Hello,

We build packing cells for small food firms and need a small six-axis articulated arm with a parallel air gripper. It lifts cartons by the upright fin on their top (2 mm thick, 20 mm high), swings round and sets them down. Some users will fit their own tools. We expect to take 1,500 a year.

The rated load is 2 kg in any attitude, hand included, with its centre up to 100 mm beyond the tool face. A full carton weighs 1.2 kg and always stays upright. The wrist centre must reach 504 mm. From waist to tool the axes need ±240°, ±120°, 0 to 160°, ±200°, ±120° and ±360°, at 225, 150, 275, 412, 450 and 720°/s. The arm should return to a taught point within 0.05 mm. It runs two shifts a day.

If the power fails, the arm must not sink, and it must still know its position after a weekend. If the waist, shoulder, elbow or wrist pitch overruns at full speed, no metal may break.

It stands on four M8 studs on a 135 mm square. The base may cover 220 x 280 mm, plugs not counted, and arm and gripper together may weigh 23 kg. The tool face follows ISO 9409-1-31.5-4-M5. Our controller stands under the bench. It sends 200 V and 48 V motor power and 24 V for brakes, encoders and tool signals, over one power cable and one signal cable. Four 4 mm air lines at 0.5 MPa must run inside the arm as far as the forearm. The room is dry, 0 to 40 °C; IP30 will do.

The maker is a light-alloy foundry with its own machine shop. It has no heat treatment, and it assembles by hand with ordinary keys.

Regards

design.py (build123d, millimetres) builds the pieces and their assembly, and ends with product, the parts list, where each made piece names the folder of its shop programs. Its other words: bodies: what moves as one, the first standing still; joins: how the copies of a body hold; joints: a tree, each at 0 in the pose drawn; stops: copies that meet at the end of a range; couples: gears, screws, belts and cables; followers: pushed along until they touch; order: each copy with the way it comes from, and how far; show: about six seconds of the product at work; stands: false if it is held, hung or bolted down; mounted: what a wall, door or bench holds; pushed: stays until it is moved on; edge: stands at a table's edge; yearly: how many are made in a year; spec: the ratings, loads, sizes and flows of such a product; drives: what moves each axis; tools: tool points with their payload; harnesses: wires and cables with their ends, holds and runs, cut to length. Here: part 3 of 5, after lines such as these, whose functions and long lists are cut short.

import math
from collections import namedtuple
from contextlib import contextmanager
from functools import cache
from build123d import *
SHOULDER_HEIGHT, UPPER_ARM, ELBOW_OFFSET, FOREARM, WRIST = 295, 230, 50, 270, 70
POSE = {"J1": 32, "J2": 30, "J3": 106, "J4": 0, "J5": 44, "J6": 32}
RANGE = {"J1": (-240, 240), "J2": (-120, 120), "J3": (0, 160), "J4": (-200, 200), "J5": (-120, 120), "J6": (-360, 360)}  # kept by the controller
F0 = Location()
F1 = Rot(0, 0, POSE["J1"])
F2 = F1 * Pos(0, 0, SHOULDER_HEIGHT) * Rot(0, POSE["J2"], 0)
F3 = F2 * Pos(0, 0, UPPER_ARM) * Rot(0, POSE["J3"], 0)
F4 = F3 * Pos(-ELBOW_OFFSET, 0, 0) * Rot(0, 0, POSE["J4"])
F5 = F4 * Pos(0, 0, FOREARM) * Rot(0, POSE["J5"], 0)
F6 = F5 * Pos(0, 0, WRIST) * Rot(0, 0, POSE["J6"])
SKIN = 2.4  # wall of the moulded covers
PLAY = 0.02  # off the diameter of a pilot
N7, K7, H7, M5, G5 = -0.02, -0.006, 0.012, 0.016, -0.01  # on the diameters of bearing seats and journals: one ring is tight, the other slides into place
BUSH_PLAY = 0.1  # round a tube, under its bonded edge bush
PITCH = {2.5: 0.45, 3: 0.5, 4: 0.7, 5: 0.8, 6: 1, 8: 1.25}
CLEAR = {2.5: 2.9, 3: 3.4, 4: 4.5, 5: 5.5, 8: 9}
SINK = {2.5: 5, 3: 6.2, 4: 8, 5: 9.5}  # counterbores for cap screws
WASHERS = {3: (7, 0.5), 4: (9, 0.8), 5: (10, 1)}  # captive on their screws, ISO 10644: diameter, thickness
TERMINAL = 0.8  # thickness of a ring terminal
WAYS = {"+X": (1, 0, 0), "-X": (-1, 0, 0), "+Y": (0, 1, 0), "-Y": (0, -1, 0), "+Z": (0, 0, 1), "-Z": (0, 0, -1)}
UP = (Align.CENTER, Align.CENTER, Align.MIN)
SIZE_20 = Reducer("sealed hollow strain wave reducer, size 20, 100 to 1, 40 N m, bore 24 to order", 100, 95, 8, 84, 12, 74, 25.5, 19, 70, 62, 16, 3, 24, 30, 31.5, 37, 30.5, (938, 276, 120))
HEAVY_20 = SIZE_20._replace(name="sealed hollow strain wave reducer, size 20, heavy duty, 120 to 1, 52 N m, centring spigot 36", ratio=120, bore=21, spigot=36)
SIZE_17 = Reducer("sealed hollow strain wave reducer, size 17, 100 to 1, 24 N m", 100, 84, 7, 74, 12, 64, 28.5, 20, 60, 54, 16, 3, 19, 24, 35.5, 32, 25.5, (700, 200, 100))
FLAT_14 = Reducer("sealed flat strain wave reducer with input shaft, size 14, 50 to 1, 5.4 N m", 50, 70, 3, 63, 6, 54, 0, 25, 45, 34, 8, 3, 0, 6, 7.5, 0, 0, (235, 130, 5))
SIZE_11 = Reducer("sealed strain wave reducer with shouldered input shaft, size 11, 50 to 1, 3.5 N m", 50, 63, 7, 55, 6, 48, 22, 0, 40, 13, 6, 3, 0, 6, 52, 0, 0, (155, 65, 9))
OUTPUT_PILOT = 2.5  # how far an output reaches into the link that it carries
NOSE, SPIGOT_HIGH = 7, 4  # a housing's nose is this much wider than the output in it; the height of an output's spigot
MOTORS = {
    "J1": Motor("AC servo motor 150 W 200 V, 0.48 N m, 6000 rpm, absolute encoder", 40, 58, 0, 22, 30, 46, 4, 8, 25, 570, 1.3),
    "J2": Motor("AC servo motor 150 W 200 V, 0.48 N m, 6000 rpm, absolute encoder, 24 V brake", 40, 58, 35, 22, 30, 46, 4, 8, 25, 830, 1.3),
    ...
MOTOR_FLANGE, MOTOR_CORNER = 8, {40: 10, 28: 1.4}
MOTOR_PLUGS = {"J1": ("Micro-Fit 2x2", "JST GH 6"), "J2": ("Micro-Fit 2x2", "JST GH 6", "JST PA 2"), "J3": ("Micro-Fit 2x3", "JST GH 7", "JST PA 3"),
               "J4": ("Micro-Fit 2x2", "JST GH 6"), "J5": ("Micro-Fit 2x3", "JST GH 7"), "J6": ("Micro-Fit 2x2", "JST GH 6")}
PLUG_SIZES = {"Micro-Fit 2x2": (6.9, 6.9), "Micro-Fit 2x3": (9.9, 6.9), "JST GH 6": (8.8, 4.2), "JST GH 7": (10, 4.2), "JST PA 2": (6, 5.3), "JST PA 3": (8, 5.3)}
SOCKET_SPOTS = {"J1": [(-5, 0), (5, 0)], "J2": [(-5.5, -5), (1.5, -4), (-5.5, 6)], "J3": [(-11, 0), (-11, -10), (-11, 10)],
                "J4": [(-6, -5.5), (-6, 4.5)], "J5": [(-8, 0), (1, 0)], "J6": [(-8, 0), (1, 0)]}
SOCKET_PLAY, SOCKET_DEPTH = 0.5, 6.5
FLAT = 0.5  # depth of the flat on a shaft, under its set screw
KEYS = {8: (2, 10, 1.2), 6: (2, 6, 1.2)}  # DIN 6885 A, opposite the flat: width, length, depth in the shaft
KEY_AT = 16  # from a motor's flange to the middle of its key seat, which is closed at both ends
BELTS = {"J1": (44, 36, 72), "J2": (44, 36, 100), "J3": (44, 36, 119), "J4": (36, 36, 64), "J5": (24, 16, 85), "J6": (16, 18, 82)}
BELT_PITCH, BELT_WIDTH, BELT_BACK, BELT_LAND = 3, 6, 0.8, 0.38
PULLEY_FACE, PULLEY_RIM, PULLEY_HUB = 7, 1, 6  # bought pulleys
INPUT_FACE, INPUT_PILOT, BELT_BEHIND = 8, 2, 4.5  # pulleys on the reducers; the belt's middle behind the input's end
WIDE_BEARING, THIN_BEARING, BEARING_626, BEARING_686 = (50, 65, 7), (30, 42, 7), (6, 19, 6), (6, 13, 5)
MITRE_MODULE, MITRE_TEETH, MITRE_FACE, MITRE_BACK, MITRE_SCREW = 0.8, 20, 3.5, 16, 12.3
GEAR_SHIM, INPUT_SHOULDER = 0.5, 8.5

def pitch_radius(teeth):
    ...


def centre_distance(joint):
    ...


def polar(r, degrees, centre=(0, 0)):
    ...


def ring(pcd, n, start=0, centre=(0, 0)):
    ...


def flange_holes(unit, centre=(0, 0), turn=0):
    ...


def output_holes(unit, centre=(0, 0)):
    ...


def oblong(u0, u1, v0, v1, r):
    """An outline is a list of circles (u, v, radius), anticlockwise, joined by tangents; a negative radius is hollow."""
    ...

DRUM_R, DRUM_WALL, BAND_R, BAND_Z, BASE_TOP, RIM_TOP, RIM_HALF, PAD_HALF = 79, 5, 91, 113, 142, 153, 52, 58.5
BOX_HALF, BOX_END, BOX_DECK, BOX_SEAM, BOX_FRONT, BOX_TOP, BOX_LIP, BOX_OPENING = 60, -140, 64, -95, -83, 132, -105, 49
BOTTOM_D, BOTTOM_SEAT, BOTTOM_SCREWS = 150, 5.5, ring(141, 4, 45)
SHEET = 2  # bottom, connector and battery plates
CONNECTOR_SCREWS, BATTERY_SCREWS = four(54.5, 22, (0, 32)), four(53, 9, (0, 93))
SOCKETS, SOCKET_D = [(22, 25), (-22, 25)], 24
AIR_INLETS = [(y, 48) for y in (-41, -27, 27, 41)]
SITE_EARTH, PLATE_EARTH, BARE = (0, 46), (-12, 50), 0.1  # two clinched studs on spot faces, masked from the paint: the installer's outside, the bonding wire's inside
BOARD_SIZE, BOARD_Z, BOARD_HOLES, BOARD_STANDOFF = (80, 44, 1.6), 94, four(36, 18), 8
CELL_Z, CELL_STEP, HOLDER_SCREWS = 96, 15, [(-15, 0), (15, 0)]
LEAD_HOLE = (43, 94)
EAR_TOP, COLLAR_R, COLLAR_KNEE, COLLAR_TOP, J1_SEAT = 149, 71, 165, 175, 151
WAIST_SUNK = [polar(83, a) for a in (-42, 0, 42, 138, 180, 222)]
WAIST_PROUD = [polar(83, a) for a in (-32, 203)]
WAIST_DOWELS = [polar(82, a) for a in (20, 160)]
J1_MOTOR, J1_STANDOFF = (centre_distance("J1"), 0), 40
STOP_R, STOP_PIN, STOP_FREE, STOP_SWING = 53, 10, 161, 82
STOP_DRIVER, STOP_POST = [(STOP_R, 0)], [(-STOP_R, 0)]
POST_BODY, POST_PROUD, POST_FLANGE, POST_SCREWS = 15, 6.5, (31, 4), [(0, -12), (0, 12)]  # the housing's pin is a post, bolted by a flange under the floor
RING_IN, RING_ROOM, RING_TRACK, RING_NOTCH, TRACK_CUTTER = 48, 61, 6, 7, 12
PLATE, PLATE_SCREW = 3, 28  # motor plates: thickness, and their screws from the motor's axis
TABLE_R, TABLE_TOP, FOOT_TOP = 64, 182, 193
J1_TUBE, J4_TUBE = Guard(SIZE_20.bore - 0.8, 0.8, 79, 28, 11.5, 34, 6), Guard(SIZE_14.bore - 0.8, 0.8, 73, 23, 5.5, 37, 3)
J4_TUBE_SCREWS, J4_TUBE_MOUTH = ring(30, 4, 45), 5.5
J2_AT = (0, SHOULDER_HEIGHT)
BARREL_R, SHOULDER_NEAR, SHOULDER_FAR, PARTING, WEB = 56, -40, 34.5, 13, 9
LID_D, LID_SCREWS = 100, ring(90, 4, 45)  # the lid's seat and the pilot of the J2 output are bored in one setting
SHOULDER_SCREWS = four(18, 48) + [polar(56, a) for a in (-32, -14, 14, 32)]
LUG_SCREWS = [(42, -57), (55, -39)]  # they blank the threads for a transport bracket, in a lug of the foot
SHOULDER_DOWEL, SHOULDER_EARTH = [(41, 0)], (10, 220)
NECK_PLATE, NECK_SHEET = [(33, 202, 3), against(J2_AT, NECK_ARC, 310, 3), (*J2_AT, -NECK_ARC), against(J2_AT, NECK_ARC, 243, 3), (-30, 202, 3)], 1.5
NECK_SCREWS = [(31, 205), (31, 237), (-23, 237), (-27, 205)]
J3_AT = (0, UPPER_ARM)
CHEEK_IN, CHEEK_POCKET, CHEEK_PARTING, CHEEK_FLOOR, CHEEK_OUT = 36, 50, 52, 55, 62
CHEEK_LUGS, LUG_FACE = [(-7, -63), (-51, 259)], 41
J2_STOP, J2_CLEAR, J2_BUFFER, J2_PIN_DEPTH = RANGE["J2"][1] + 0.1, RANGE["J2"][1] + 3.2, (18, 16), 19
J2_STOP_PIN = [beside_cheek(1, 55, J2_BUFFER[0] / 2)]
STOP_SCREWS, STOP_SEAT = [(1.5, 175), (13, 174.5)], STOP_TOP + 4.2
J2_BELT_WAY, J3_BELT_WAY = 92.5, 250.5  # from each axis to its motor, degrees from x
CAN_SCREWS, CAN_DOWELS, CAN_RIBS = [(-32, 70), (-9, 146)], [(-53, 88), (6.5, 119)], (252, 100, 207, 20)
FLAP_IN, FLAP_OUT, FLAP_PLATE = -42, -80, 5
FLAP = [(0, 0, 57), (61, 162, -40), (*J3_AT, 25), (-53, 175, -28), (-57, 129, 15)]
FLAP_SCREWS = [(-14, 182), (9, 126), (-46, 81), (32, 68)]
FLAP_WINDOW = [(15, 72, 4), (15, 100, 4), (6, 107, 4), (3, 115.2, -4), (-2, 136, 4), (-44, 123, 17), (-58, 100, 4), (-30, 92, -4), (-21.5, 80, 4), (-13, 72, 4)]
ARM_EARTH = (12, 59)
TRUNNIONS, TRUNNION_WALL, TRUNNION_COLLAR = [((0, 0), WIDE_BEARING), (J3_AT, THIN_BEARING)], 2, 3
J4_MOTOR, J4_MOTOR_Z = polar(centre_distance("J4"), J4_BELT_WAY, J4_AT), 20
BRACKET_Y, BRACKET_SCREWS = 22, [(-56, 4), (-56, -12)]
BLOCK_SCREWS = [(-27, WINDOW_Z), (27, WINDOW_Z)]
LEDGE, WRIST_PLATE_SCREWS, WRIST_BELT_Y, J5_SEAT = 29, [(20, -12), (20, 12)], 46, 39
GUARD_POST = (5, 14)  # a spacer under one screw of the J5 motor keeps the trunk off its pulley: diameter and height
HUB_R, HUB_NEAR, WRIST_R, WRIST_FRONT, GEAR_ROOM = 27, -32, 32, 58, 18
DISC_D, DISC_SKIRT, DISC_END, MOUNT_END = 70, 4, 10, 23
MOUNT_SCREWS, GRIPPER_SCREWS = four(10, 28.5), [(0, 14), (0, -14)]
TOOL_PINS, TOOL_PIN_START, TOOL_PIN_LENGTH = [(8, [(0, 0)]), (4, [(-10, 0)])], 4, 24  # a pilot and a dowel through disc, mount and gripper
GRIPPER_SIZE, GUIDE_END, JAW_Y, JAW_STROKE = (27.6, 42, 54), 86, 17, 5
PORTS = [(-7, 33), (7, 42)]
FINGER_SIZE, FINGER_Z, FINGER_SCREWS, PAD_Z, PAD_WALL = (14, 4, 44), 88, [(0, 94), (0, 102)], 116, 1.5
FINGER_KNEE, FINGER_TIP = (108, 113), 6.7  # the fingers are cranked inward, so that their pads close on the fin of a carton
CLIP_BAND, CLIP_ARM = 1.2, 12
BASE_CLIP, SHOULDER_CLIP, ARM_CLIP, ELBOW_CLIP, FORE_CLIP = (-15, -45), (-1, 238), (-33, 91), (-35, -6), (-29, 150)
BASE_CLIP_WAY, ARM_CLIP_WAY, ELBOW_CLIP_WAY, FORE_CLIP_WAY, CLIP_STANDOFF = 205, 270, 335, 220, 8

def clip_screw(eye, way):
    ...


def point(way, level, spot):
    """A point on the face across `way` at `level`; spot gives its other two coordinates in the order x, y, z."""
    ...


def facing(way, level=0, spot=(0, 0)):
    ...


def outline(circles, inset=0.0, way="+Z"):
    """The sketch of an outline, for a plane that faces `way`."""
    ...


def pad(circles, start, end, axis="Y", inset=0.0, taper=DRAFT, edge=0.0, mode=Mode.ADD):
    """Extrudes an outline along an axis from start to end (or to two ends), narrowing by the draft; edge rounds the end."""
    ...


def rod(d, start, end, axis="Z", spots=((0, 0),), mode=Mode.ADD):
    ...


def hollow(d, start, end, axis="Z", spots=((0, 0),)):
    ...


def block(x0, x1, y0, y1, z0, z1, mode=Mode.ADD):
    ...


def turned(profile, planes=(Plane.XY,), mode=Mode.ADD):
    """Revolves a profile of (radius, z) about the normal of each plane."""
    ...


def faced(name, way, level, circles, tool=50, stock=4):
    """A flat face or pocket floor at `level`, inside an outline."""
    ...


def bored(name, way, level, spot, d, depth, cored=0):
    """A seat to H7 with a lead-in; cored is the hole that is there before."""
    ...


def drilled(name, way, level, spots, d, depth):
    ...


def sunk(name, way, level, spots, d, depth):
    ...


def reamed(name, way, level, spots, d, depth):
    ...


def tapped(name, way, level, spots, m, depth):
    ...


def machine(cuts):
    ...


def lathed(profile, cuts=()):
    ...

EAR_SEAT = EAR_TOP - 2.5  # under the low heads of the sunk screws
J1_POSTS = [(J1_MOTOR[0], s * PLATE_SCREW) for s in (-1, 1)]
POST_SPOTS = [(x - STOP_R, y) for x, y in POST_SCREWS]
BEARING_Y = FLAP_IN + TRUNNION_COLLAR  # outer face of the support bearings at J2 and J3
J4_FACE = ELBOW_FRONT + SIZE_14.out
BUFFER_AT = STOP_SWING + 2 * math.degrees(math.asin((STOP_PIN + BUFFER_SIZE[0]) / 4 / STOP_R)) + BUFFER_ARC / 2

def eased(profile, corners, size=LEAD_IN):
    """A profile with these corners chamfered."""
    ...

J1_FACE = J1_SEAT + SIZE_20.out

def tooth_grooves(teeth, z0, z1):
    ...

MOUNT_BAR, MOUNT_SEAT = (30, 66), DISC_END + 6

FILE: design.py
GRIPPER_MOUNT_CUTS = [
    drilled("gripper screws", "+Z", MOUNT_END, GRIPPER_SCREWS, CLEAR[4], MOUNT_END - DISC_END + 0.5),
    drilled("mount screws", "+Z", MOUNT_END, MOUNT_SCREWS, CLEAR[3], MOUNT_END - DISC_END + 0.5),
    sunk("screw seats", "+Z", MOUNT_END, MOUNT_SCREWS, SINK[3], MOUNT_END - MOUNT_SEAT),
    *[reamed("pin", "+Z", MOUNT_END, spots, d, MOUNT_END - DISC_END + 0.5) for d, spots in TOOL_PINS],
    sunk("screw seats", "-Z", DISC_END, GRIPPER_SCREWS, SINK[4], 4.5),
]


def make_gripper_mount():
    with BuildPart() as mount:
        with Locations((0, 0, DISC_END)):
            Box(*MOUNT_BAR, MOUNT_END - DISC_END, align=UP)
        machine(GRIPPER_MOUNT_CUTS)
    return mount.part


FINGER_BACK, FINGER_END = JAW_Y + FINGER_SIZE[1], FINGER_Z + FINGER_SIZE[2]
FINGER_CUTS = [
    faced("seat on the jaw", "-Y", JAW_Y, oblong(-16, 16, FINGER_Z - 8, FINGER_KNEE[0], 6.2), 12, JAW_Y - FINGER_TIP),
    drilled("screw holes", "-Y", JAW_Y, FINGER_SCREWS, CLEAR[4], 5),
    faced("back of the tip", "+Y", FINGER_TIP + FINGER_SIZE[1], oblong(-16, 16, FINGER_KNEE[1], FINGER_END + 8, 6.2), 12, JAW_Y - FINGER_TIP),
]


def make_finger():
    with BuildPart() as finger:
        block(-FINGER_SIZE[0] / 2, FINGER_SIZE[0] / 2, FINGER_TIP, FINGER_BACK, FINGER_Z, FINGER_END)
        machine(FINGER_CUTS)
    return finger.part


def guard_profile(tube, mouth=0):
    """The bundle leaves by a flared mouth, which stands `mouth` high if screw heads lie round it."""
    r, bore, pilot, flange, top = tube.d / 2, tube.d / 2 - tube.wall, (tube.pilot - PLAY) / 2, (tube.flange - PLAY) / 2, mouth or tube.thick
    outside = [(r, -tube.length), (r, -tube.seat), (pilot, -tube.seat), (pilot, 0), (flange, 0), (flange, tube.thick), *([(pilot, tube.thick), (pilot, top)] if mouth else [])]
    return eased([*outside, (bore + 2, top), (bore + 0.6, top - 1), (bore, top - 3), (bore, -tube.length)], (2, 5))


WAIST_TUBE, FOREARM_TUBE = guard_profile(J1_TUBE), guard_profile(J4_TUBE, J4_TUBE_MOUTH)
FOREARM_TUBE_CUTS = [drilled("screw holes", "+Z", J4_TUBE.thick, J4_TUBE_SCREWS, CLEAR[3], J4_TUBE.thick + 0.5)]


def make_waist_tube():
    return lathed(WAIST_TUBE)


def make_forearm_tube():
    return lathed(FOREARM_TUBE, FOREARM_TUBE_CUTS)


# ================================================================ sheet pieces
TENSION = 3  # travel of a motor plate in its slots


def blank(shape, holes=(), slots=(), windows=()):
    """A flat blank: holes are (diameter, spots), slots (width, spots, direction)."""
    with BuildSketch() as flat:
        add(outline(shape))
        for d, spots in holes:
            with Locations(*spots):
                Circle(d / 2, mode=Mode.SUBTRACT)
        for width, spots, way in slots:
            with Locations(*spots):
                SlotCenterToCenter(TENSION, width, rotation=way, mode=Mode.SUBTRACT)
        for window in windows:
            add(outline(window), mode=Mode.SUBTRACT)
    return flat.sketch


def plate(flat, thickness, cuts=()):
    with BuildPart() as piece:
        extrude(flat, thickness)
        machine(cuts)
    return piece.part


def motor_screws(motor):
    return ring(motor.pcd, 2, 135 if motor.square > 30 else 45)


def motor_holes(motor):
    return [(motor.pilot + 0.3, [(0, 0)]), (CLEAR[motor.m], motor_screws(motor))]


def bottom_plate_blank():
    return blank([(0, 0, BOTTOM_D / 2 - 0.4)], [(CLEAR[3], [*BOTTOM_SCREWS, clip_screw(BASE_CLIP, BASE_CLIP_WAY)])])


def make_bottom_plate():
    return plate(bottom_plate_blank(), SHEET)


def connector_plate_blank():
    return blank(oblong(1 - BOX_HALF, BOX_HALF - 1, 2, BOX_DECK - 2, 2), [(CLEAR[3], CONNECTOR_SCREWS), (SOCKET_D + 0.3, SOCKETS), (8.3, AIR_INLETS), (4, [SITE_EARTH, PLATE_EARTH])])


CONNECTOR_PLATE_CUTS = [sunk("bare seat of an earth terminal", way, level, [spot], 11, BARE) for way, level, spot in (("-Z", 0, SITE_EARTH), ("+Z", SHEET, PLATE_EARTH))]


def make_connector_plate():
    return plate(connector_plate_blank(), SHEET, CONNECTOR_PLATE_CUTS)


BOARD_POSTS, HOLDER_SPOTS = [(y, z + BOARD_Z) for y, z in BOARD_HOLES], [(y, z + CELL_Z) for y, z in HOLDER_SCREWS]


def battery_plate_blank():
    return blank(oblong(-56.8, 56.8, 68, 123, 3), [(CLEAR[3], BATTERY_SCREWS + BOARD_POSTS + HOLDER_SPOTS), (8, [LEAD_HOLE])])


def make_battery_plate():
    return plate(battery_plate_blank(), SHEET)


def neck_plate_blank():
    return blank(NECK_PLATE, [(CLEAR[3], NECK_SCREWS)])


def make_neck_plate():
    return plate(neck_plate_blank(), NECK_SHEET)


def flap_plate_blank():
    return blank([(x, z, r - SKIN - 0.6) for x, z, r in FLAP], [*((bearing[0] - 2, [spot]) for spot, bearing in TRUNNIONS), (5, CAN_SCREWS + CAN_DOWELS)], windows=[FLAP_WINDOW])


ARM_CLIP_SCREW = [clip_screw(ARM_CLIP, ARM_CLIP_WAY)]

FLAP_PLATE_CUTS = [
    *[bored("seat of a trunnion", "+Z", FLAP_PLATE, spot, bearing[0], FLAP_PLATE + 0.5, bearing[0] - 2) for spot, bearing in TRUNNIONS],
    tapped("standoffs", "+Z", FLAP_PLATE, FLAP_SCREWS + ARM_CLIP_SCREW, 3, FLAP_PLATE + 1.1),
    sunk("bare seat of the earth terminal", "+Z", FLAP_PLATE, [ARM_EARTH], 12, 0.2),
    tapped("earth screw", "+Z", FLAP_PLATE, [ARM_EARTH], 4, FLAP_PLATE + 1.5),
]


def make_flap_plate():
    return plate(flap_plate_blank(), FLAP_PLATE, FLAP_PLATE_CUTS)


def waist_motor_plate_blank():
    return blank([(17, -17, 4), (17, 17, 4), (0, PLATE_SCREW, 7), (-17, 17, 4), (-17, -17, 4), (0, -PLATE_SCREW, 7)], motor_holes(MOTORS["J1"]), [(CLEAR[4], [(0, -PLATE_SCREW), (0, PLATE_SCREW)], 0)])


def make_waist_motor_plate():
    return plate(waist_motor_plate_blank(), PLATE)


def arm_motor_plate_blank():
    return blank([(17, -17, 5), (17, 8, 3), (0, PLATE_SCREW, 7), (-17, 17, 5), (-17, -8, 3), (0, -PLATE_SCREW, 7)], motor_holes(MOTORS["J2"]), [(CLEAR[4], [(0, -PLATE_SCREW), (0, PLATE_SCREW)], 90)])


def make_arm_motor_plate():
    return plate(arm_motor_plate_blank(), PLATE)


def wrist_motor_plate_blank():
    return blank([(22, -16, 2.5), (22, 16, 2.5), (-13, 13, 2.5), (-13, -13, 2.5)], motor_holes(MOTORS["J5"]), [(CLEAR[3], WRIST_PLATE_SCREWS, 90)])


def make_wrist_motor_plate():
    return plate(wrist_motor_plate_blank(), SHEET)


# The J4 bracket stands on the motor's flange and is bent down to its foot.
BRACKET_BEND = PLATE  # inside radius
BRACKET_LEG, BRACKET_HALF = BRACKET_Y - J4_MOTOR[1] - BRACKET_BEND - PLATE, 20.2


def bracket_leg():
    with BuildSketch() as leg:
        add(blank(oblong(-BRACKET_HALF, BRACKET_HALF, -BRACKET_HALF, BRACKET_LEG + 5, 3), motor_holes(MOTORS["J4"])))
        split(bisect_by=Plane.XZ.offset(-BRACKET_LEG))
    return leg.sketch


def bracket_foot():
    """The foot, flat, from the end of the bend at y = 0."""
    slots = [(x - J4_MOTOR[0], J4_MOTOR_Z - BRACKET_BEND - z) for x, z in BRACKET_SCREWS]
    shape = [(BRACKET_HALF - 2, -4, 2), (BRACKET_HALF + 2, 4.5, -2), (30.5, 8.5, 2), (30.5, 33.5, 2), (8 - BRACKET_HALF, 27.5, 8), (2 - BRACKET_HALF, -4, 2)]
    with BuildSketch() as foot:
        add(blank(shape, slots=[(CLEAR[4], slots, 0)]))
        split(bisect_by=Plane.XZ, keep=Keep.BOTTOM)
    return foot.sketch


def make_elbow_motor_bracket():
    with BuildPart() as bracket:
        extrude(bracket_leg(), PLATE)
        revolve(bracket.faces().sort_by(Axis.Y)[-1], Axis((0, BRACKET_LEG, -BRACKET_BEND), (-1, 0, 0)), 90)
        extrude(Plane((0, BRACKET_LEG + BRACKET_BEND, -BRACKET_BEND), x_dir=(1, 0, 0), z_dir=(0, 1, 0)) * bracket_foot(), PLATE)
    return bracket.part


def make_junction_board():
    with BuildPart() as board:
        Box(*BOARD_SIZE, align=UP)
        with Locations(*BOARD_HOLES):
            Hole(1.6)
    return board.part


# ================================================================ bought units
def thread(d, start, end, male=False, pitch=None):
    return {"male": male, "d": d, "pitch": pitch or PITCH[d], "from": start, "to": end}


def threads_along_z(d, spots, z0, z1):
    return [thread(d, (*spot, z0), (*spot, z1)) for spot in spots]


OUTPUT_WIDTH, GAP = 14, 0.3


def reducer_housing(unit):
    top, r = max(unit.out - OUTPUT_PILOT - 0.5, unit.flange), (unit.body - PLAY) / 2
    with BuildPart() as housing:
        turned(eased([(0, -unit.depth), (r, -unit.depth), (r, top), (0, top)], (1, 2)))
        rod(unit.out_d + NOSE, 0, top)
        turned(eased([(0, 0), (unit.od / 2, 0), (unit.od / 2, unit.flange), (0, unit.flange)], (2,)))
        hollow(CLEAR[3], 0, unit.flange, spots=flange_holes(unit))
        if unit is SIZE_11:
            hollow(SINK[3], unit.flange - 3.5, unit.flange, spots=flange_holes(unit))
        hollow(unit.out_d + GAP, unit.out - OUTPUT_WIDTH - GAP, top)  # the output runs in here on crossed rollers
        hollow(unit.out_d + 5, top - 3, top)  # lip seal
        hollow(unit.shaft + GAP, -unit.depth, top)
    return housing.part


def reducer_seal(unit):
    top, r = max(unit.out - OUTPUT_PILOT - 0.5, unit.flange), unit.out_d / 2
    return lathed([(r + 1.5, top - 3), (r + 2.5, top - 3), (r + 2.5, top), (r + 0.6, top), (r - 0.35, top - 1.8), (r - 0.35, top - 2.3), (r + 0.6, top - 2.2), (r + 1.5, top - 1)])


def reducer_output(unit):
    r, low = (unit.out_d - PLAY) / 2, unit.out - OUTPUT_WIDTH
    with BuildPart() as output:
        turned(eased([(0, low), (r, low), (r, unit.out), (0, unit.out)], (1, 2)))
        if unit.spigot:
            r, top = (unit.spigot - PLAY) / 2, unit.out + SPIGOT_HIGH
            turned(eased([(0, unit.out), (r, unit.out), (r, top), (0, top)], (2,)))
        hollow(unit.out_m, unit.out - 2.4 * unit.out_m, unit.out, spots=output_holes(unit))
        hollow(unit.shaft + GAP, low, unit.out + SPIGOT_HIGH if unit.bore else low + 5)
        hollow(6, unit.out - 3, unit.out)
    return output.part


def flat_on(d, z0, z1):
    block(d / 2 - FLAT, d, -d, d, z0, z1, Mode.SUBTRACT)


def make_key(d):
    """Lies in the -x side of a shaft of that diameter, with its middle at z = 0."""
    width, length, depth = KEYS[d]
    with BuildPart() as key:
        with BuildSketch(Plane.YZ.offset(depth - d / 2)):
            SlotOverall(length, width, rotation=90)
        extrude(amount=-width)
    return key.part


def keyway_on(d, z):
    with Locations((0, 0, z)):
        add(make_key(d), mode=Mode.SUBTRACT)


def reducer_input(unit):
    with BuildPart() as shaft:
        if unit.bore:
            rod(unit.shaft, -unit.tail, unit.out - 1)
            rod(unit.in_d - PLAY, -unit.tail, -unit.depth - GAP)
            hollow(3, -unit.tail, 5 - unit.tail, spots=ring(unit.in_pcd, 4))
            hollow(unit.bore, -unit.tail, unit.out)
        else:
            rod(unit.shaft - PLAY, -unit.tail, unit.out - OUTPUT_WIDTH + 4.7)
            flat_on(unit.shaft, -unit.tail, min(9 - unit.tail, -1))
        if unit is SIZE_11:
            rod(INPUT_SHOULDER, MITRE_BACK + GEAR_SHIM + BEARING_626[2] - WRIST_FRONT, -unit.depth - GAP)
        if unit is FLAT_14:
            keyway_on(unit.shaft, J5_SEAT + unit.flange - WRIST_BELT_Y)
    return shaft.part


def motor_section(motor, z0, z1, less=0.0, ears=False):
    """With ears, the two corners that take the screws are left standing."""
    half, corner = (motor.square - less) / 2, MOTOR_CORNER[motor.square]
    a, b = half - corner, half - (motor.square / 20 if ears else corner)
    with BuildSketch(Plane.XY.offset(z0), mode=Mode.PRIVATE) as section:
        Polygon(*[(s * x, s * y) for s in (1, -1) for x, y in ((half, a), (a, half), (-b, half), (-half, b))], align=None)
    extrude(section.sketch, z1 - z0)


def motor_stator(motor):
    with BuildPart() as stator:
        motor_section(motor, -motor.stator, -MOTOR_FLANGE)
        motor_section(motor, -MOTOR_FLANGE, 0, ears=True)
        rod(motor.pilot, 0, 2)
        hollow(motor.square / 2 + 0.6, 4 - motor.stator, -10)
        hollow(motor.shaft + 0.1, -motor.stator, 2)
        hollow(motor.m, -7.5, 0, spots=motor_screws(motor))
    return stator.part


def motor_rotor(joint):
    motor = MOTORS[joint]
    with BuildPart() as rotor:
        rod(motor.shaft - 0.01, -motor.stator - motor.brake - 4, motor.reach)
        rod(motor.square / 2, 4.2 - motor.stator, -10.2)
        flat_on(motor.shaft, 4, motor.reach)
        keyway_on(motor.shaft, KEY_AT)
    return rotor.part


def motor_brake(motor):
    with BuildPart() as brake:
        motor_section(motor, -motor.stator - motor.brake, -motor.stator, 0.6)
        hollow(motor.shaft + 0.1, -motor.stator - motor.brake, -motor.stator)
    return brake.part


def motor_sockets(joint):
    """Each plug, and the middle of its socket's mouth as a plane: z points out, x along the pins. J3 has them in the end of its cap."""
    motor = MOTORS[joint]
    end = -motor.stator - motor.brake - motor.encoder
    if joint == "J3":
        mouths = [Plane((x, y, end), x_dir=(1, 0, 0), z_dir=(0, 0, -1)) for x, y in SOCKET_SPOTS[joint]]
    else:
        mouths = [Plane((motor.square / 2, y, end + motor.encoder / 2 + z), x_dir=(0, 0, 1), z_dir=(1, 0, 0)) for y, z in SOCKET_SPOTS[joint]]
    return list(zip(MOTOR_PLUGS[joint], mouths))


def motor_encoder(joint):
    motor = MOTORS[joint]
    top = -motor.stator - motor.brake
    with BuildPart() as encoder:
        motor_section(motor, top - motor.encoder, top)
        chamfer(encoder.faces().sort_by(Axis.Z)[0].edges(), 0.6)
        hollow(motor.shaft + 0.1, top - 4.5, top)
        for plug, mouth in motor_sockets(joint):
            with Locations(mouth):
                Box(*(size + SOCKET_PLAY for size in PLUG_SIZES[plug]), 2 * SOCKET_DEPTH, mode=Mode.SUBTRACT)
    return encoder.part


def pulley_screw(teeth, bore, flanged):
    """Where a bought pulley's set screw starts and ends."""
    z = -PULLEY_FACE / 2 - PULLEY_RIM - PULLEY_HUB / 2 if flanged else 0
    return (bore / 2 - FLAT, 0, z), (bore / 2 - FLAT + 3, 0, z)


def bought_pulley(teeth, bore, flanged, keyed=True):
    """The belt's middle lies on z = 0."""
    r, half = pitch_radius(teeth) - BELT_LAND, PULLEY_FACE / 2
    with BuildPart() as pulley:
        rod(2 * r, -half, half)
        tooth_grooves(teeth, -half, half)
        if flanged:
            rod(2 * r + 3.6, half, half + PULLEY_RIM)
            rod(2 * r + 3.6, -half - PULLEY_RIM, -half)
            rod(bore + 8, -half - PULLEY_RIM - PULLEY_HUB, -half - PULLEY_RIM)
        Hole(bore / 2)
        hollow(3, 0, r + 1, "X", [pulley_screw(teeth, bore, flanged)[0][1:]])
        if keyed:
            width, _, depth = KEYS[bore]
            block(depth - bore / 2 - width - 0.2, 0, -width / 2, width / 2, -2 * PULLEY_FACE, PULLEY_FACE, Mode.SUBTRACT)
    return pulley.part


def belt_layout(joint):
    r1, r2, c = pitch_radius(BELTS[joint][0]), pitch_radius(BELTS[joint][1]), centre_distance(joint)
    lean = math.asin((r1 - r2) / c)
    return r1, r2, c, lean, c * math.cos(lean)


def pulley_phases(joint):
    """The angles, from the line of centres, at which each pulley has a groove under a tooth of the belt."""
    r1, r2, c, lean, run = belt_layout(joint)
    return 90 - math.degrees(lean), 90 - math.degrees(lean + (-run % BELT_PITCH) / r2)


def belt(joint):
    """The driven pulley turns about the origin, the motor's about x = the centre distance."""
    r1, r2, c, lean, run = belt_layout(joint)

    def along(s, h):
        wrap = r2 * (math.pi - 2 * lean)
        if 0 <= s < run:
            return (r1 + h) * math.sin(lean) + s * math.cos(lean), (r1 + h) * math.cos(lean) - s * math.sin(lean)
        if run <= s < run + wrap:
            return polar(r2 + h, 90 - math.degrees(lean + (s - run) / r2), (c, 0))
        if run + wrap <= s < 2 * run + wrap:
            x, y = along(2 * run + wrap - s, h)
            return x, -y
        return polar(r1 + h, 90 - math.degrees(lean + (s if s < 0 else s - BELTS[joint][2] * BELT_PITCH) / r1))

    tooth = [(-0.92, 0), (-0.5, 1.1), (0.5, 1.1), (0.92, 0)]
    with BuildPart() as loop:
        with BuildSketch():
            add(outline([(0, 0, r1 + BELT_BACK), (c, 0, r2 + BELT_BACK)]))
            Polygon(*[along(k * BELT_PITCH + u, -BELT_LAND - depth) for k in range(BELTS[joint][2]) for u, depth in tooth][::-1], align=None, mode=Mode.SUBTRACT)
        extrude(amount=BELT_WIDTH / 2, both=True)
    return loop.part


def make_mitre_gear():
    """The cone's apex is the origin; the set screw lies along x, a quarter of a pitch from a tooth."""
    r = MITRE_MODULE * MITRE_TEETH / 2
    cone = r * math.sqrt(2)

    def on_back_cone(height, half_width, turn):
        radius = r + height / math.sqrt(2)
        return Vector(*polar(radius, turn + math.degrees(half_width / radius)), r - height / math.sqrt(2))

    tip, inner = on_back_cone(MITRE_MODULE, 0, 0), 1 - MITRE_FACE / cone
    gap = [(-1.25, 0.46), (-0.5, 0.66), (0, 0.83), (0.5, 1.06), (1.15, 1.44)]  # height and half width of a tooth gap, in modules
    with BuildPart() as gear:
        turned([(3, 6.6), (4.4, 6.6), (tip.X * inner, tip.Z * inner), (tip.X, tip.Z), (6.2, 9.8), (6.2, MITRE_BACK - 0.6), (4, MITRE_BACK - 0.6), (4, MITRE_BACK), (3, MITRE_BACK)])
        corners = [on_back_cone(h * MITRE_MODULE, s * w * MITRE_MODULE, 90 / MITRE_TEETH) for s, rows in ((1, gap), (-1, gap[::-1])) for h, w in rows]
        cutter = Solid.make_loft([Wire.make_polygon([p * (z / p.Z) for p in corners]) for z in (4, 10)], ruled=True)
        with PolarLocations(0, MITRE_TEETH):
            add(cutter, mode=Mode.SUBTRACT)
        hollow(3, 0, 8, "X", [(0, MITRE_SCREW)])
    return gear.part


def bearing_ring(size, outer):
    bore, d, width = size
    race, seat = bore / 2 + 0.16 * (d - bore) + 0.03 * outer, (d if outer else bore) / 2
    track = [(race, width), (race, width / 2 + 1), (race + 0.5, width / 2 + 1), (race + 0.5, width / 2 - 1), (race, width / 2 - 1), (race, 0)]
    return lathed(eased([(seat, 0), (seat, width), *track], (0, 1), 0.2))


def hexagon(flats, z0, z1, mode=Mode.ADD):
    with BuildSketch(Plane.XY.offset(z0), mode=Mode.PRIVATE) as section:
        RegularPolygon(flats / 2, 6, major_radius=False)
    extrude(section.sketch, z1 - z0, mode=mode)


def cap_screw(m, length, low=False):
    head, key = {2.5: (4.5, 2), 3: (5.5, 2.5), 4: (7, 3), 5: (8.5, 4)}[m]
    high = 0.7 * m if low else m
    with BuildPart() as screw:
        turned(eased([(0, -length), (m / 2, -length), (m / 2, 0), (head / 2, 0), (head / 2, high), (0, high)], (1, 4), m / 10))
        hexagon(key, 0.45 * high, high, Mode.SUBTRACT)
    return screw.part


def washer_screw(m, length):
    """A cap screw with a captive washer, which bears on z = 0."""
    d, thick = WASHERS[m]
    shank = cap_screw(m, length)
    with BuildPart() as screw:
        with Locations((0, 0, thick)):
            add(shank)
        rod(d, 0, thick)
    return screw.part


def button_screw(m, length):
    head, high, key = 1.9 * m, 0.55 * m, {3: 2, 4: 2.5, 5: 3}[m]
    with BuildPart() as screw:
        turned(eased([(0, -length), (m / 2, -length), (m / 2, 0), (head / 2, 0), (head / 2, 0.15 * high), (0.42 * head, 0.6 * high), (0.24 * head, high), (0, high)], (1,), m / 10))
        hexagon(key, 0.3 * high, high, Mode.SUBTRACT)
    return screw.part


def make_tapping_screw():
    with BuildPart() as screw:
        turned(eased([(0, -19), (1.45, -19), (1.45, 0), (2.8, 0), (2.8, 2.2), (0, 2.2)], (1, 4), 0.8))
        hexagon(2, 0.8, 2.2, Mode.SUBTRACT)
    return screw.part


def make_set_screw():
    with BuildPart() as screw:
        turned(eased([(0, -3), (1.5, -3), (1.5, 0), (0, 0)], (1,)))
        hexagon(1.5, -1.5, 0, Mode.SUBTRACT)
    return screw.part


def dowel(d, length):
    return lathed(eased([(0, 0), (d / 2, 0), (d / 2, length), (0, length)], (1, 2)))


def sleeve(bore, d, length):
    """Hangs from z = 0."""
    return lathed([(bore / 2, -length), (d / 2, -length), (d / 2, 0), (bore / 2, 0)])


STUD, STANDOFF_THREAD = 5, 6.6


def standoff(m, length):
    with BuildPart() as post:
        hexagon({3: 5.5, 4: 8}[m], 0, length)
        rod(m, -STUD, 0)
        hollow(m, length - STANDOFF_THREAD, length)
    return post.part


def cable_clip(bore):
    """The screw is at the origin; the bundle runs along x."""
    high = bore / 2 + CLIP_BAND
    with BuildPart() as clip:
        rod(2 * high, -4.5, 4.5, "X", [(CLIP_ARM, high)])
        block(-4.5, 4.5, -4.5, CLIP_ARM - 1, 0, 2 * CLIP_BAND)
        hollow(bore, -5, 5, "X", [(CLIP_ARM, high)])
        hollow(CLEAR[3], 0, 3)
    return clip.part


MOUNT_HIGH = 4.2


def make_tie_mount():
    """The tie goes under the bridge; the bundle runs along x."""
    with BuildPart() as mount:
        pad(oblong(-6.3, 6.3, -6.3, 6.3, 1.5), 0, 1.2, "Z", taper=0)
        block(-3.6, 3.6, -1.6, 1.6, 1.2, MOUNT_HIGH)
        block(-2.1, 2.1, -2, 2, 1.2, MOUNT_HIGH - 1.1, Mode.SUBTRACT)
    return mount.part


def shim(thick):
    return lathed([(3.05, 0), (4, 0), (4, thick), (3.05, thick)])


WASHER = 1.6


def make_table_stud():
    return lathed(eased([(0, 0), (4, 0), (4, 25), (0, 25)], (2,), 0.8))


def make_foot_washer():
    return lathed([(4.2, 0), (8, 0), (8, WASHER), (4.2, WASHER)])


def hex_nut(m):
    flats, high = {3: (5.5, 2.4), 4: (7, 3.2), 8: (13, 6.8)}[m]
    with BuildPart() as nut:
        hexagon(flats, 0, high)
        Hole(m / 2)
    return nut.part


def make_earth_stud():
    """Its head is clinched flush into the sheet, at z = 0."""
    return lathed(eased([(0, 0), (2, 0), (2, 10), (0, 10)], (2,)))


def make_earth_nut():
    d, thick = WASHERS[4]
    body = hex_nut(4)
    with BuildPart() as nut:
        rod(d, 0, thick)
        with Locations((0, 0, thick)):
            add(body)
        Hole(2)
    return nut.part


def make_o_ring():
    with BuildPart() as seal:
        Torus(8.75, 0.75)
    return seal.part


def edge_bush(tube):
    """Caps the end of a guard tube, which lies on z = 0."""
    bore, seat = tube.d / 2 - tube.wall, (tube.d + BUSH_PLAY) / 2
    with BuildPart() as bush:
        turned([(bore, 0), (seat, 0), (seat, -3), (seat + 1.5, -3), (seat + 1.5, 2), (bore, 2)])
        fillet(bush.faces().sort_by(Axis.Z)[-1].inner_wires()[0].edges(), 1.6)
    return bush.part


def make_grommet():
    return lathed([(2.5, -1), (5, -1), (5, 0), (4, 0), (4, SHEET), (5, SHEET), (5, SHEET + 1), (2.5, SHEET + 1)])


# Sockets and unions stand on the outside of the connector plate, with z pointing out.
SOCKET_BACK, PLUG_END, UNION_ENDS = -9, 66, (-14, 10)
COUPLINGS = {"Power": 26, "Signal": 23}  # threads of the coupling nuts: neither plug goes on the other's socket, and a key clocks each


def make_socket(kind):
    r = COUPLINGS[kind] / 2
    with BuildPart() as socket:
        turned([(0, SOCKET_BACK), (SOCKET_D / 2, SOCKET_BACK), (SOCKET_D / 2, 0), (15, 0), (15, 3), (r, 3), (r, 16), (r - 2, 16), (r - 2, 6), (0, 6)])
        block(-1, 1, r - 3.2, r - 1, 6, 16)
    return socket.part


def make_socket_nut():
    with BuildPart() as nut:
        hexagon(27, 0, 3)
        Hole(SOCKET_D / 2)
    return nut.part


def make_plug(kind):
    r = COUPLINGS[kind] / 2
    with BuildPart() as plug:
        turned([(0, 7), (r - 2.1, 7), (r - 2.1, 16), (r, 16), (r, 5), (16.5, 5), (16.5, 24), (15, 25), (15, 33), (16.5, 34), (16.5, 47), (13, 50), (10.5, PLUG_END), (0, PLUG_END)])
        hollow(2.4, 8, 50, spots=ring(33.6, 16))
        block(-1.1, 1.1, r - 3.3, r - 1, 7, 16, Mode.SUBTRACT)
        if kind == "Power":  # saddle of the cable clamp
            pad(oblong(-17, 17, -5, 5, 2), PLUG_END - 10, PLUG_END - 1, "Z", taper=0)
    return plug.part


def make_air_union():
    with BuildPart() as union:
        rod(8, *UNION_ENDS)
        hexagon(11, 0, 4)
        hollow(2.5, *UNION_ENDS)
    return union.part


def make_union_nut():
    with BuildPart() as nut:
        hexagon(11, 0, 3)
        Hole(4)
    return nut.part


CELL_SIZE, HOLDER_FLOOR = (14.5, 50.5), 2


def make_cell_holder():
    half = 2 * CELL_STEP
    with BuildPart() as holder:
        Box(2 * half + 3, CELL_SIZE[1] + 4, 11.6, align=UP)
        hollow(CELL_SIZE[0], -CELL_SIZE[1] / 2, CELL_SIZE[1] / 2, "Y", [((k - 1.5) * CELL_STEP, HOLDER_FLOOR + CELL_SIZE[0] / 2) for k in range(4)])
        hollow(SINK[3], HOLDER_FLOOR, 12, spots=HOLDER_SCREWS)
        hollow(CLEAR[3], 0, HOLDER_FLOOR, spots=HOLDER_SCREWS)
    return holder.part


def make_cell():
    d, length = CELL_SIZE
    return lathed([(0, 0), (d / 2, 0), (d / 2, length - 1), (2.5, length - 1), (2.5, length), (0, length)])


# The two blocks in the forearm's windows stand on its sides, with y along the forearm.
BLOCK_HIGH, BLOCK_PORT, AIR_OUTLETS = 10, 5.5, (-15, -5, 5, 15)


def block_foot():
    pad(oblong(-31, 31, -4, 4, 3), 0, 2, "Z", taper=0)
    hollow(CLEAR[3], 0, 2, spots=[(x, 0) for x, _ in BLOCK_SCREWS])


def make_hand_socket():
    with BuildPart() as socket:
        pad(oblong(-13, 13, -5.5, 5.5, 1.5), 2, BLOCK_HIGH + 1.5, "Z", taper=0)
        hollow(1.2, BLOCK_HIGH - 1, BLOCK_HIGH + 2, spots=[(x, y) for x in range(-8, 9, 4) for y in (-2, 2)])
        block(-7.2, 7.2, 2, 5.5, BLOCK_PORT - 2.4, BLOCK_PORT + 2.4, Mode.SUBTRACT)
    return socket.part


def make_hand_socket_flange():
    with BuildPart() as flange:
        block_foot()
    return flange.part


def make_air_block():
    with BuildPart() as manifold:
        block_foot()
        pad(oblong(-21, 21, -5.5, 5.5, 2), 0, BLOCK_HIGH, "Z", taper=0)
        rod(7.5, BLOCK_HIGH, BLOCK_HIGH + 3, spots=[(x, 0) for x in AIR_OUTLETS])
        hollow(2.6, BLOCK_PORT - 2, BLOCK_HIGH + 3, spots=[(x, 0) for x in AIR_OUTLETS])
        hollow(4, BLOCK_HIGH - 3, BLOCK_HIGH + 3, spots=[(x, 0) for x in AIR_OUTLETS])
        hollow(2.5, -5.5, 0, "Y", [(x, BLOCK_PORT) for x in AIR_OUTLETS])
    return manifold.part


def make_air_stopper():
    return lathed(eased([(0, -6), (2, -6), (2, 0), (3, 0), (3, 2), (0, 2)], (1, 4)))


def make_gripper_body():
    thick, wide, long = GRIPPER_SIZE
    end = MOUNT_END + long
    with BuildPart() as body:
        pad(oblong(-thick / 2, thick / 2, -wide / 2, wide / 2, 1.5), MOUNT_END, end, "Z", taper=0)
        pad(oblong(-13, 13, -25, 25, 1), end, GUIDE_END, "Z", taper=0)
        block(-7, 7, -25, 25, end + 2, end + 6, Mode.SUBTRACT)  # guide of the jaws
        block(-5, 5, -25, 25, end + 6, GUIDE_END, Mode.SUBTRACT)
        for s in (-1, 1):
            block(-2.5, 2.5, s * wide / 2 - 3, s * wide / 2 + 3, MOUNT_END, end - 14, Mode.SUBTRACT)  # groove for a switch
            block(-5, 5, s * wide / 2 - 6, s * wide / 2 + 6, end - 14, end, Mode.SUBTRACT)
            hollow(4, s * (wide / 2 - 6), s * wide / 2, "Y", [(x, end - 19) for x in (-9, 9)])
        hollow(4, MOUNT_END, MOUNT_END + 9, spots=GRIPPER_SCREWS)
        for d, spots in TOOL_PINS:
            hollow(d + H7, MOUNT_END, TOOL_PIN_START + TOOL_PIN_LENGTH + 0.5, spots=spots)
        hollow(5, thick / 2 - 5, thick / 2, "X", PORTS)
    return body.part


def make_gripper_jaw():
    end = MOUNT_END + GRIPPER_SIZE[2]
    with BuildPart() as jaw:
        block(-6.97, 6.97, JAW_Y - 11, JAW_Y + 7, end + 2.03, end + 5.97)
        block(-4.97, 4.97, JAW_Y - 8, JAW_Y, end + 5, GUIDE_END + 21)
        hollow(4, JAW_Y - 8, JAW_Y, "Y", FINGER_SCREWS)
    return jaw.part


FITTING_END = 6


def make_air_fitting():
    with BuildPart() as fitting:
        rod(5, -3.5, 0)
        hexagon(7, 0, 4)
        rod(5, 4, FITTING_END)
        Hole(1.25)
    return fitting.part


# ================================================================ where each copy sits, in the order of assembly
# Screws, set screws, standoffs and nuts in metal go in with medium thread locker, all but those that carry an earth terminal or touch a cover.
PLACES, BODIES, JOINS, STEPS = {}, {"base": []}, [], [[]]
JOINTS, COUPLES, ENCODER_AT = [], [], {}


def at(frame, p=(0, 0, 0)):
    return [round(v, 4) for v in (frame * Pos(*p)).position]


def toward(frame, way):
    way = WAYS.get(way, way)
    return [round(v, 6) for v in (frame * Pos(*way)).position - frame.position]


def on(frame, way, level=0, spot=(0, 0), turn=0):
    """A place on a face, with z along `way` and x turned by `turn` degrees as the face's spots count them."""
    return frame * facing(way, level, spot).location * Rot(0, 0, -turn if way in ("+Y", "-Z", "-X") else turn)


def place(body, piece, *places):
    before = len(PLACES.setdefault(piece, []))
    PLACES[piece] += places
    names = [f"{piece}-{before + k + 1}" for k in range(len(places))]
    BODIES.setdefault(body, []).extend(names)
    return names


def step(names, frame=None, way=None, travel=60, **more):
    STEPS[-1].append({"put": names, **({"from": toward(frame, way), "travel": travel} if way else {}), **more})
    return names[0]


@contextmanager
def aside(name, frame, way, travel, **more):
    STEPS.append([])
    yield
    steps = STEPS.pop()
    STEPS[-1].append({"group": name, "steps": steps})
    step(["@" + name], frame, way, travel, **more)


def screws(body, piece, frame, way, level, spots, travel=45):
    names = place(body, piece, *(on(frame, way, level, spot) for spot in spots))
    step(names, frame, way, travel)
    return names


def tucked(body, piece, frame, level, spots, lift):
    """Upright screws or nuts under an overhang: they come in from the side."""
    names = place(body, piece, *(on(frame, "+Z", level, spot) for spot in spots))
    for name, (x, y) in zip(names, spots):
        step([name], path=[toward(frame, (0, 0, lift)), toward(frame, (2 * x, 2 * y, 0) if x > 0 else (0, 2 * y, 0))])
    return names


def dowels(body, host, frame, way, level, spots, piece="Dowel 4x10"):
    JOINS.extend([name, host, "press"] for name in screws(body, piece, frame, way, level, spots))


def hinge(name, carrier, body, frame, way, **more):
    JOINTS.append({"name": name, "type": "hinge", "on": carrier, "moves": body, "at": at(frame), "axis": toward(frame, way), **more})


def axis(name, carrier, body, frame, way):
    hinge(name, carrier, body, frame, way, range=[limit - POSE[name] for limit in RANGE[name]])


def fit_reducer(joint, piece, carrier, driven, frame, sense, unit, turn=0, way=None):
    """The three parts and the seal of a reducer; sense is 1 if its output turns about the unit's z as the joint does."""
    housing = place(carrier, piece + " housing", frame) + place(carrier, piece + " seal", frame)
    output, shaft = place(driven, piece + " output", frame), place(joint + " input", piece + " input", frame * Rot(0, 0, turn))
    step(housing + output + shaft, frame, way, 70)
    hinge(joint + " input", carrier, joint + " input", frame, "+Z")
    COUPLES.append({"follows": joint + " input", "drive": joint, "ratio": -sense * unit.ratio, "between": shaft + output, "unit": True})


def fit_hollow_reducer(joint, piece, unit, carrier, driven, frame, sense, belt_way):
    """A hollow reducer with its pulley, screwed to its seat; belt_way is measured in the unit's frame."""
    turn = belt_way + pulley_phases(joint)[0]
    end = frame * Pos(0, 0, -unit.tail) * Rot(0, 0, turn)
    with aside(joint + " reducer", frame, "+Z", 70):
        fit_reducer(joint, piece, carrier, driven, frame, sense, unit, turn)
        pulley = step(place(joint + " input", "Pulley " + piece.split()[-1], end), frame, "-Z", 20)
        screws(joint + " input", "Screw M3x12", end, "-Z", -INPUT_FACE, ring(unit.in_pcd, 4))
    screws(carrier, "Screw M3x14", frame, "+Z", unit.flange, flange_holes(unit))
    return pulley, frame * Pos(0, 0, -unit.tail - BELT_BEHIND) * Rot(0, 0, belt_way)


def set_screw(body, frame, top):
    step(place(body, "Set screw M3x3", on(frame, "+X", top[0], top[1:])), frame, "+X", 25)


def fit_key(body, frame, d):
    step(place(body, "Key {0}x{0}x{1}".format(*KEYS[d]), frame), frame, "-X", 8)


def fit_motor(joint, carrier, frame, plate_piece, plate_at, belt_at, coming, sockets=0, guarded=False):
    """A motor with its plate and keyed pulley, built aside; frame lies on its flange, and the encoder's cap is turned by `sockets` degrees."""
    motor, rotor, teeth = MOTORS[joint], joint + " motor", BELTS[joint][1]
    centre = belt_at * Pos(centre_distance(joint), 0, 0)
    groove = (frame.inverse() * centre * Pos(*polar(1, pulley_phases(joint)[1]))).position
    turned_at = frame * Rot(0, 0, math.degrees(math.atan2(groove.Y, groove.X)))
    pulley_at, ENCODER_AT[joint] = turned_at * Pos(0, 0, groove.Z), frame * Rot(0, 0, sockets)
    with aside(joint + " drive", *coming):
        parts = ["stator", "encoder"] + ["brake"] * bool(motor.brake)
        step([place(carrier, f"{joint} {part}", ENCODER_AT[joint] if part == "encoder" else frame)[0] for part in parts] + place(rotor, joint + " rotor", turned_at))
        step(place(carrier, plate_piece, plate_at), frame, "+Z", 70)
        spots = motor_screws(motor)
        if guarded:
            for piece in ("Guard post", "Screw M2.5x20"):
                screws(carrier, piece, frame, "+Z", SHEET + GUARD_POST[1], spots[:1])
        screws(carrier, *(("Screw M4x8", frame, "+Z", PLATE) if motor.m == 4 else ("Screw M2.5x6", frame, "+Z", SHEET)), spots[guarded:])
        fit_key(rotor, turned_at * Pos(0, 0, KEY_AT), motor.shaft)
        pulley = step(place(rotor, f"Motor pulley {teeth}", pulley_at), frame, "+Z", 30)
        set_screw(rotor, pulley_at, pulley_screw(teeth, motor.shaft, True)[1])
    hinge(rotor, carrier, rotor, frame, "+Z")
    return pulley


def fit_belt(joint, carrier, belt_at, driver, driven, shaft=None):
    name = step(place(carrier, joint + " belt", belt_at), in_place="wound")  # endless: hooked over the motor's pulley, slid onto the other and tensioned by the slots
    COUPLES.append({"follows": joint + " motor", "drive": shaft or joint + " input", "between": [driver, driven], "belt": name})


CLIPS, EARTHS = {}, {}


def fit_clip(name, body, bore, frame, way, level, eye, heading, beside=(0, 0)):
    """The clip is spread, put round the bundle where it lies, and screwed shut; its way in may lie `beside` its place."""
    spot, s = clip_screw(eye, heading), int(way[0] + "1")
    clip_at = on(frame, way, level, spot, heading + 180 * (way == "+Y"))
    clip = step(place(body, f"Cable clip {bore}", clip_at), path=[toward(frame, point(way, s * 20, beside)), toward(frame, point(way, s * 80, (0, 0)))])
    screw = screws(body, "Screw M3x8", frame, way, level + s * 2 * CLIP_BAND, [spot], 70)[0]
    CLIPS[name] = {"by": clip, "at": at(clip_at, (0, CLIP_ARM, bore / 2 + CLIP_BAND)), "along": toward(clip_at, "+X"), "after": screw}


def fit_earth(body, length, frame, way, level, spot, out):
    """A ring terminal on a bare seat, under a screw of its own with a toothed washer."""
    screw = screws(body, f"Earth screw M4x{length}", frame, way, level + int(way[0] + "1") * TERMINAL, [spot], 80)[0]
    EARTHS[body + " earth"] = {"on": screw, "by": "ring M4", "at": at(frame, point(way, level, spot)), "out": toward(frame, out), "row": toward(frame, way), "after": screw}


def fit_earth_nut(name, way, level, spot, out):
    """A ring terminal on a fixed stud of the connector plate, under a nut with a toothed washer."""
    nut = screws("base", "Earth nut", F0, way, level + int(way[0] + "1") * TERMINAL, [spot])[0]
    EARTHS[name] = {"on": nut, "by": "ring M4", "at": at(F0, point(way, level, spot)), "out": toward(F0, out), "row": toward(F0, way)}


def fit_tie(body, host, frame, way, level, spot, heading, d):
    """A self-adhesive mount, and the tie that holds a bundle of that diameter on it."""
    mount_at = on(frame, way, level, spot, heading)
    JOINS.append([step(place(body, "Tie mount", mount_at), frame, way, 20), host, "glue"])
    return {"tie": JOINS[-1][0], "at": at(mount_at, (0, 0, MOUNT_HIGH + d / 2)), "along": toward(mount_at, "+X")}


def fit_bearing(piece, outer_body, inner_body, frame, way, tight=None, seat=None, shaft=None):
    """The ring named by `tight`, if any, is pressed to its shoulder; the others slide into place, on a fast `shaft` with retaining compound."""
    rings = {part: place(body, f"{piece} {part}", frame)[0] for part, body in (("outer", outer_body), ("inner", inner_body))}
    step(list(rings.values()), frame, way, 45)
    if tight:
        JOINS.append([rings[tight], seat, "press"])
    if shaft:
        JOINS.append([rings["inner"], shaft, "glue"])


def fit_bush(body, name, tube, frame, away):
    """A rounded nylon rim on the free end of a guard tube."""
    bush = place(body, f"Edge bush {tube.d:.0f}", on(frame, "-Z", -tube.length))
    JOINS.append([step(bush, path=[toward(frame, (0, 0, -3.5)), toward(frame, away)]), name, "glue"])


axis("J1", "base", "shoulder", F1 * Pos(0, 0, J1_FACE), "+Z")
axis("J2", "shoulder", "upper arm", F2, "+Y")
axis("J3", "upper arm", "elbow", F3, "+Y")
axis("J4", "elbow", "forearm", F4 * Pos(0, 0, J4_FACE), "+Z")
axis("J5", "forearm", "wrist", F5, "+Y")
axis("J6", "wrist", "flange", F6, "+Z")

# Base and waist
step(place("base", "Base", F0))

dowels("base", "Base-1", F0, "+Z", BASE_TOP - 6.5, WAIST_DOWELS)
with aside("waist", F0, "+Z", 160):
    step(place("base", "Waist housing", F0))
    step(place("base", "Stop post", on(F0, "+Z", BASE_TOP, *STOP_POST)), F0, "-Z", 30)
    screws("base", "Screw M4x12", F0, "-Z", BASE_TOP - POST_FLANGE[1], POST_SPOTS)
    wheel, loop_at = fit_hollow_reducer("J1", "Reducer 20", SIZE_20, "base", "shoulder", Pos(0, 0, J1_SEAT), 1, 0)
    PLACES["Reducer 20 output"][0] = F1 * Pos(0, 0, J1_SEAT)
    with aside("stop ring", F0, "+Z", 40):
        step(place("stop ring", "Stop ring", Pos(0, 0, J1_SEAT)))
        WAIST_BUFFERS = place("stop ring", "Waist buffer", *(Pos(0, 0, J1_SEAT + RING_NOTCH) * Rot(0, 0, 180 - s * BUFFER_AT) for s in (-1, 1)))
        step(WAIST_BUFFERS, F0, "-Z", 20)
        JOINS += [[buffer, "Stop ring-1", "press"] for buffer in WAIST_BUFFERS]
    hinge("waist stop", "base", "stop ring", Pos(0, 0, J1_SEAT), "+Z", range=[-STOP_SWING, STOP_SWING])
    screws("base", "Standoff M4x40", F0, "-Z", BASE_TOP, J1_POSTS)
    flange_at = Pos(*J1_MOTOR, BASE_TOP - J1_STANDOFF - PLATE) * Rot(0, 0, 180)
    pinion = fit_motor("J1", "base", flange_at, "Waist motor plate", flange_at, loop_at, (F0, "-Z", 50), -90)
    screws("base", "Washer screw M4x10", F0, "-Z", BASE_TOP - J1_STANDOFF - PLATE, J1_POSTS)
    fit_belt("J1", "base", loop_at, pinion, wheel)
screws("base", "Low screw M5x12", F0, "+Z", EAR_SEAT, WAIST_SUNK)
screws("base", "Screw M5x16", F0, "+Z", EAR_TOP, WAIST_PROUD)

# Shoulder
step(place("shoulder", "Turntable", F1), F1, "+Z")
screws("shoulder", "Screw M3x12", F1, "+Z", TABLE_TOP - 4.5, output_holes(SIZE_20))
JOINS.append([step(place("shoulder", "Waist tube", F1 * Pos(0, 0, TABLE_TOP)), F1, "+Z", 100), "Turntable-1", "glue"])  # retaining compound; the shoulder shuts its flange in
dowels("shoulder", "Turntable-1", F1, "+Z", TABLE_TOP - 6, SHOULDER_DOWEL)
dowels("shoulder", "Turntable-1", F1, "+Z", TABLE_TOP - 20.2, STOP_DRIVER, "Dowel 10x20")
with aside("shoulder", F1, "+Z", 60):
    step(place("shoulder", "Shoulder", F1))
    dowels("shoulder", "Shoulder-1", F1, "+Y", SHOULDER_FAR - J2_PIN_DEPTH, J2_STOP_PIN, "Dowel 10x35")
screws("shoulder", "Screw M4x20", F1, "+Z", FOOT_TOP, SHOULDER_SCREWS[:4], 190)
tucked("shoulder", "Screw M4x20", F1, FOOT_TOP, SHOULDER_SCREWS[4:], 22)
tucked("shoulder", "Screw M4x8", F1, FOOT_TOP, LUG_SCREWS, 20)
dowels("shoulder", "Dowel 10x35-1", F1, "+Y", SHOULDER_FAR, J2_STOP_PIN, "Shoulder buffer")
JOINS.append([step(place("shoulder", "Shoulder wedge", F1), F1, "+Y", 40), "Shoulder-1", "press"])
fit_bush("shoulder", "Waist tube-1", J1_TUBE, F1 * Pos(0, 0, TABLE_TOP), (0, 0, -110))

# Upper arm
with aside("cheek", F2, "+Y", 60):
    step(place("upper arm", "Upper arm", F2))
    J2_WHEEL, J2_LOOP = fit_hollow_reducer("J2", "Heavy reducer 20", HEAVY_20, "upper arm", "shoulder", on(F2, "-Y", CHEEK_IN), 1, J2_BELT_WAY)
    PLACES["Heavy reducer 20 output"][0] = on(F1, "-Y", CHEEK_IN, J2_AT)
    J3_WHEEL, J3_LOOP = fit_hollow_reducer("J3", "Reducer 17", SIZE_17, "upper arm", "elbow", on(F2, "-Y", CHEEK_IN, J3_AT), -1, J3_BELT_WAY)
    PLACES["Reducer 17 output"][0] = on(F3, "-Y", CHEEK_IN)
    step(place("upper arm", "Stop block", F2), F2, "-Y")
    screws("upper arm", "Screw M4x25", F2, "-Y", STOP_SEAT, STOP_SCREWS)
    JOINS.append([step(place("upper arm", "Stop pad", F2), F2, "-Y"), "Stop block-1", "glue"])
    screws("upper arm", "Screw M4x5", F2, "-Y", LUG_FACE, CHEEK_LUGS)
    dowels("upper arm", "Upper arm-1", F2, "-Y", CHEEK_IN + 6, CAN_DOWELS)
screws("shoulder", "Screw M3x12", F1, "-Y", WEB, output_holes(SIZE_20, J2_AT), 70)
with aside("shoulder lid", F1, "-Y", 40):
    step(place("shoulder", "Shoulder lid", on(F1, "+Y", SHOULDER_NEAR, J2_AT)))
    fit_bearing("Wide bearing", "shoulder", "upper arm", on(F2, "+Y", BEARING_Y), "-Z", "outer", "Shoulder lid-1")
screws("shoulder", "Screw M3x10", F1 * Pos(0, 0, SHOULDER_HEIGHT), "-Y", SHOULDER_NEAR + 3.5, LID_SCREWS)
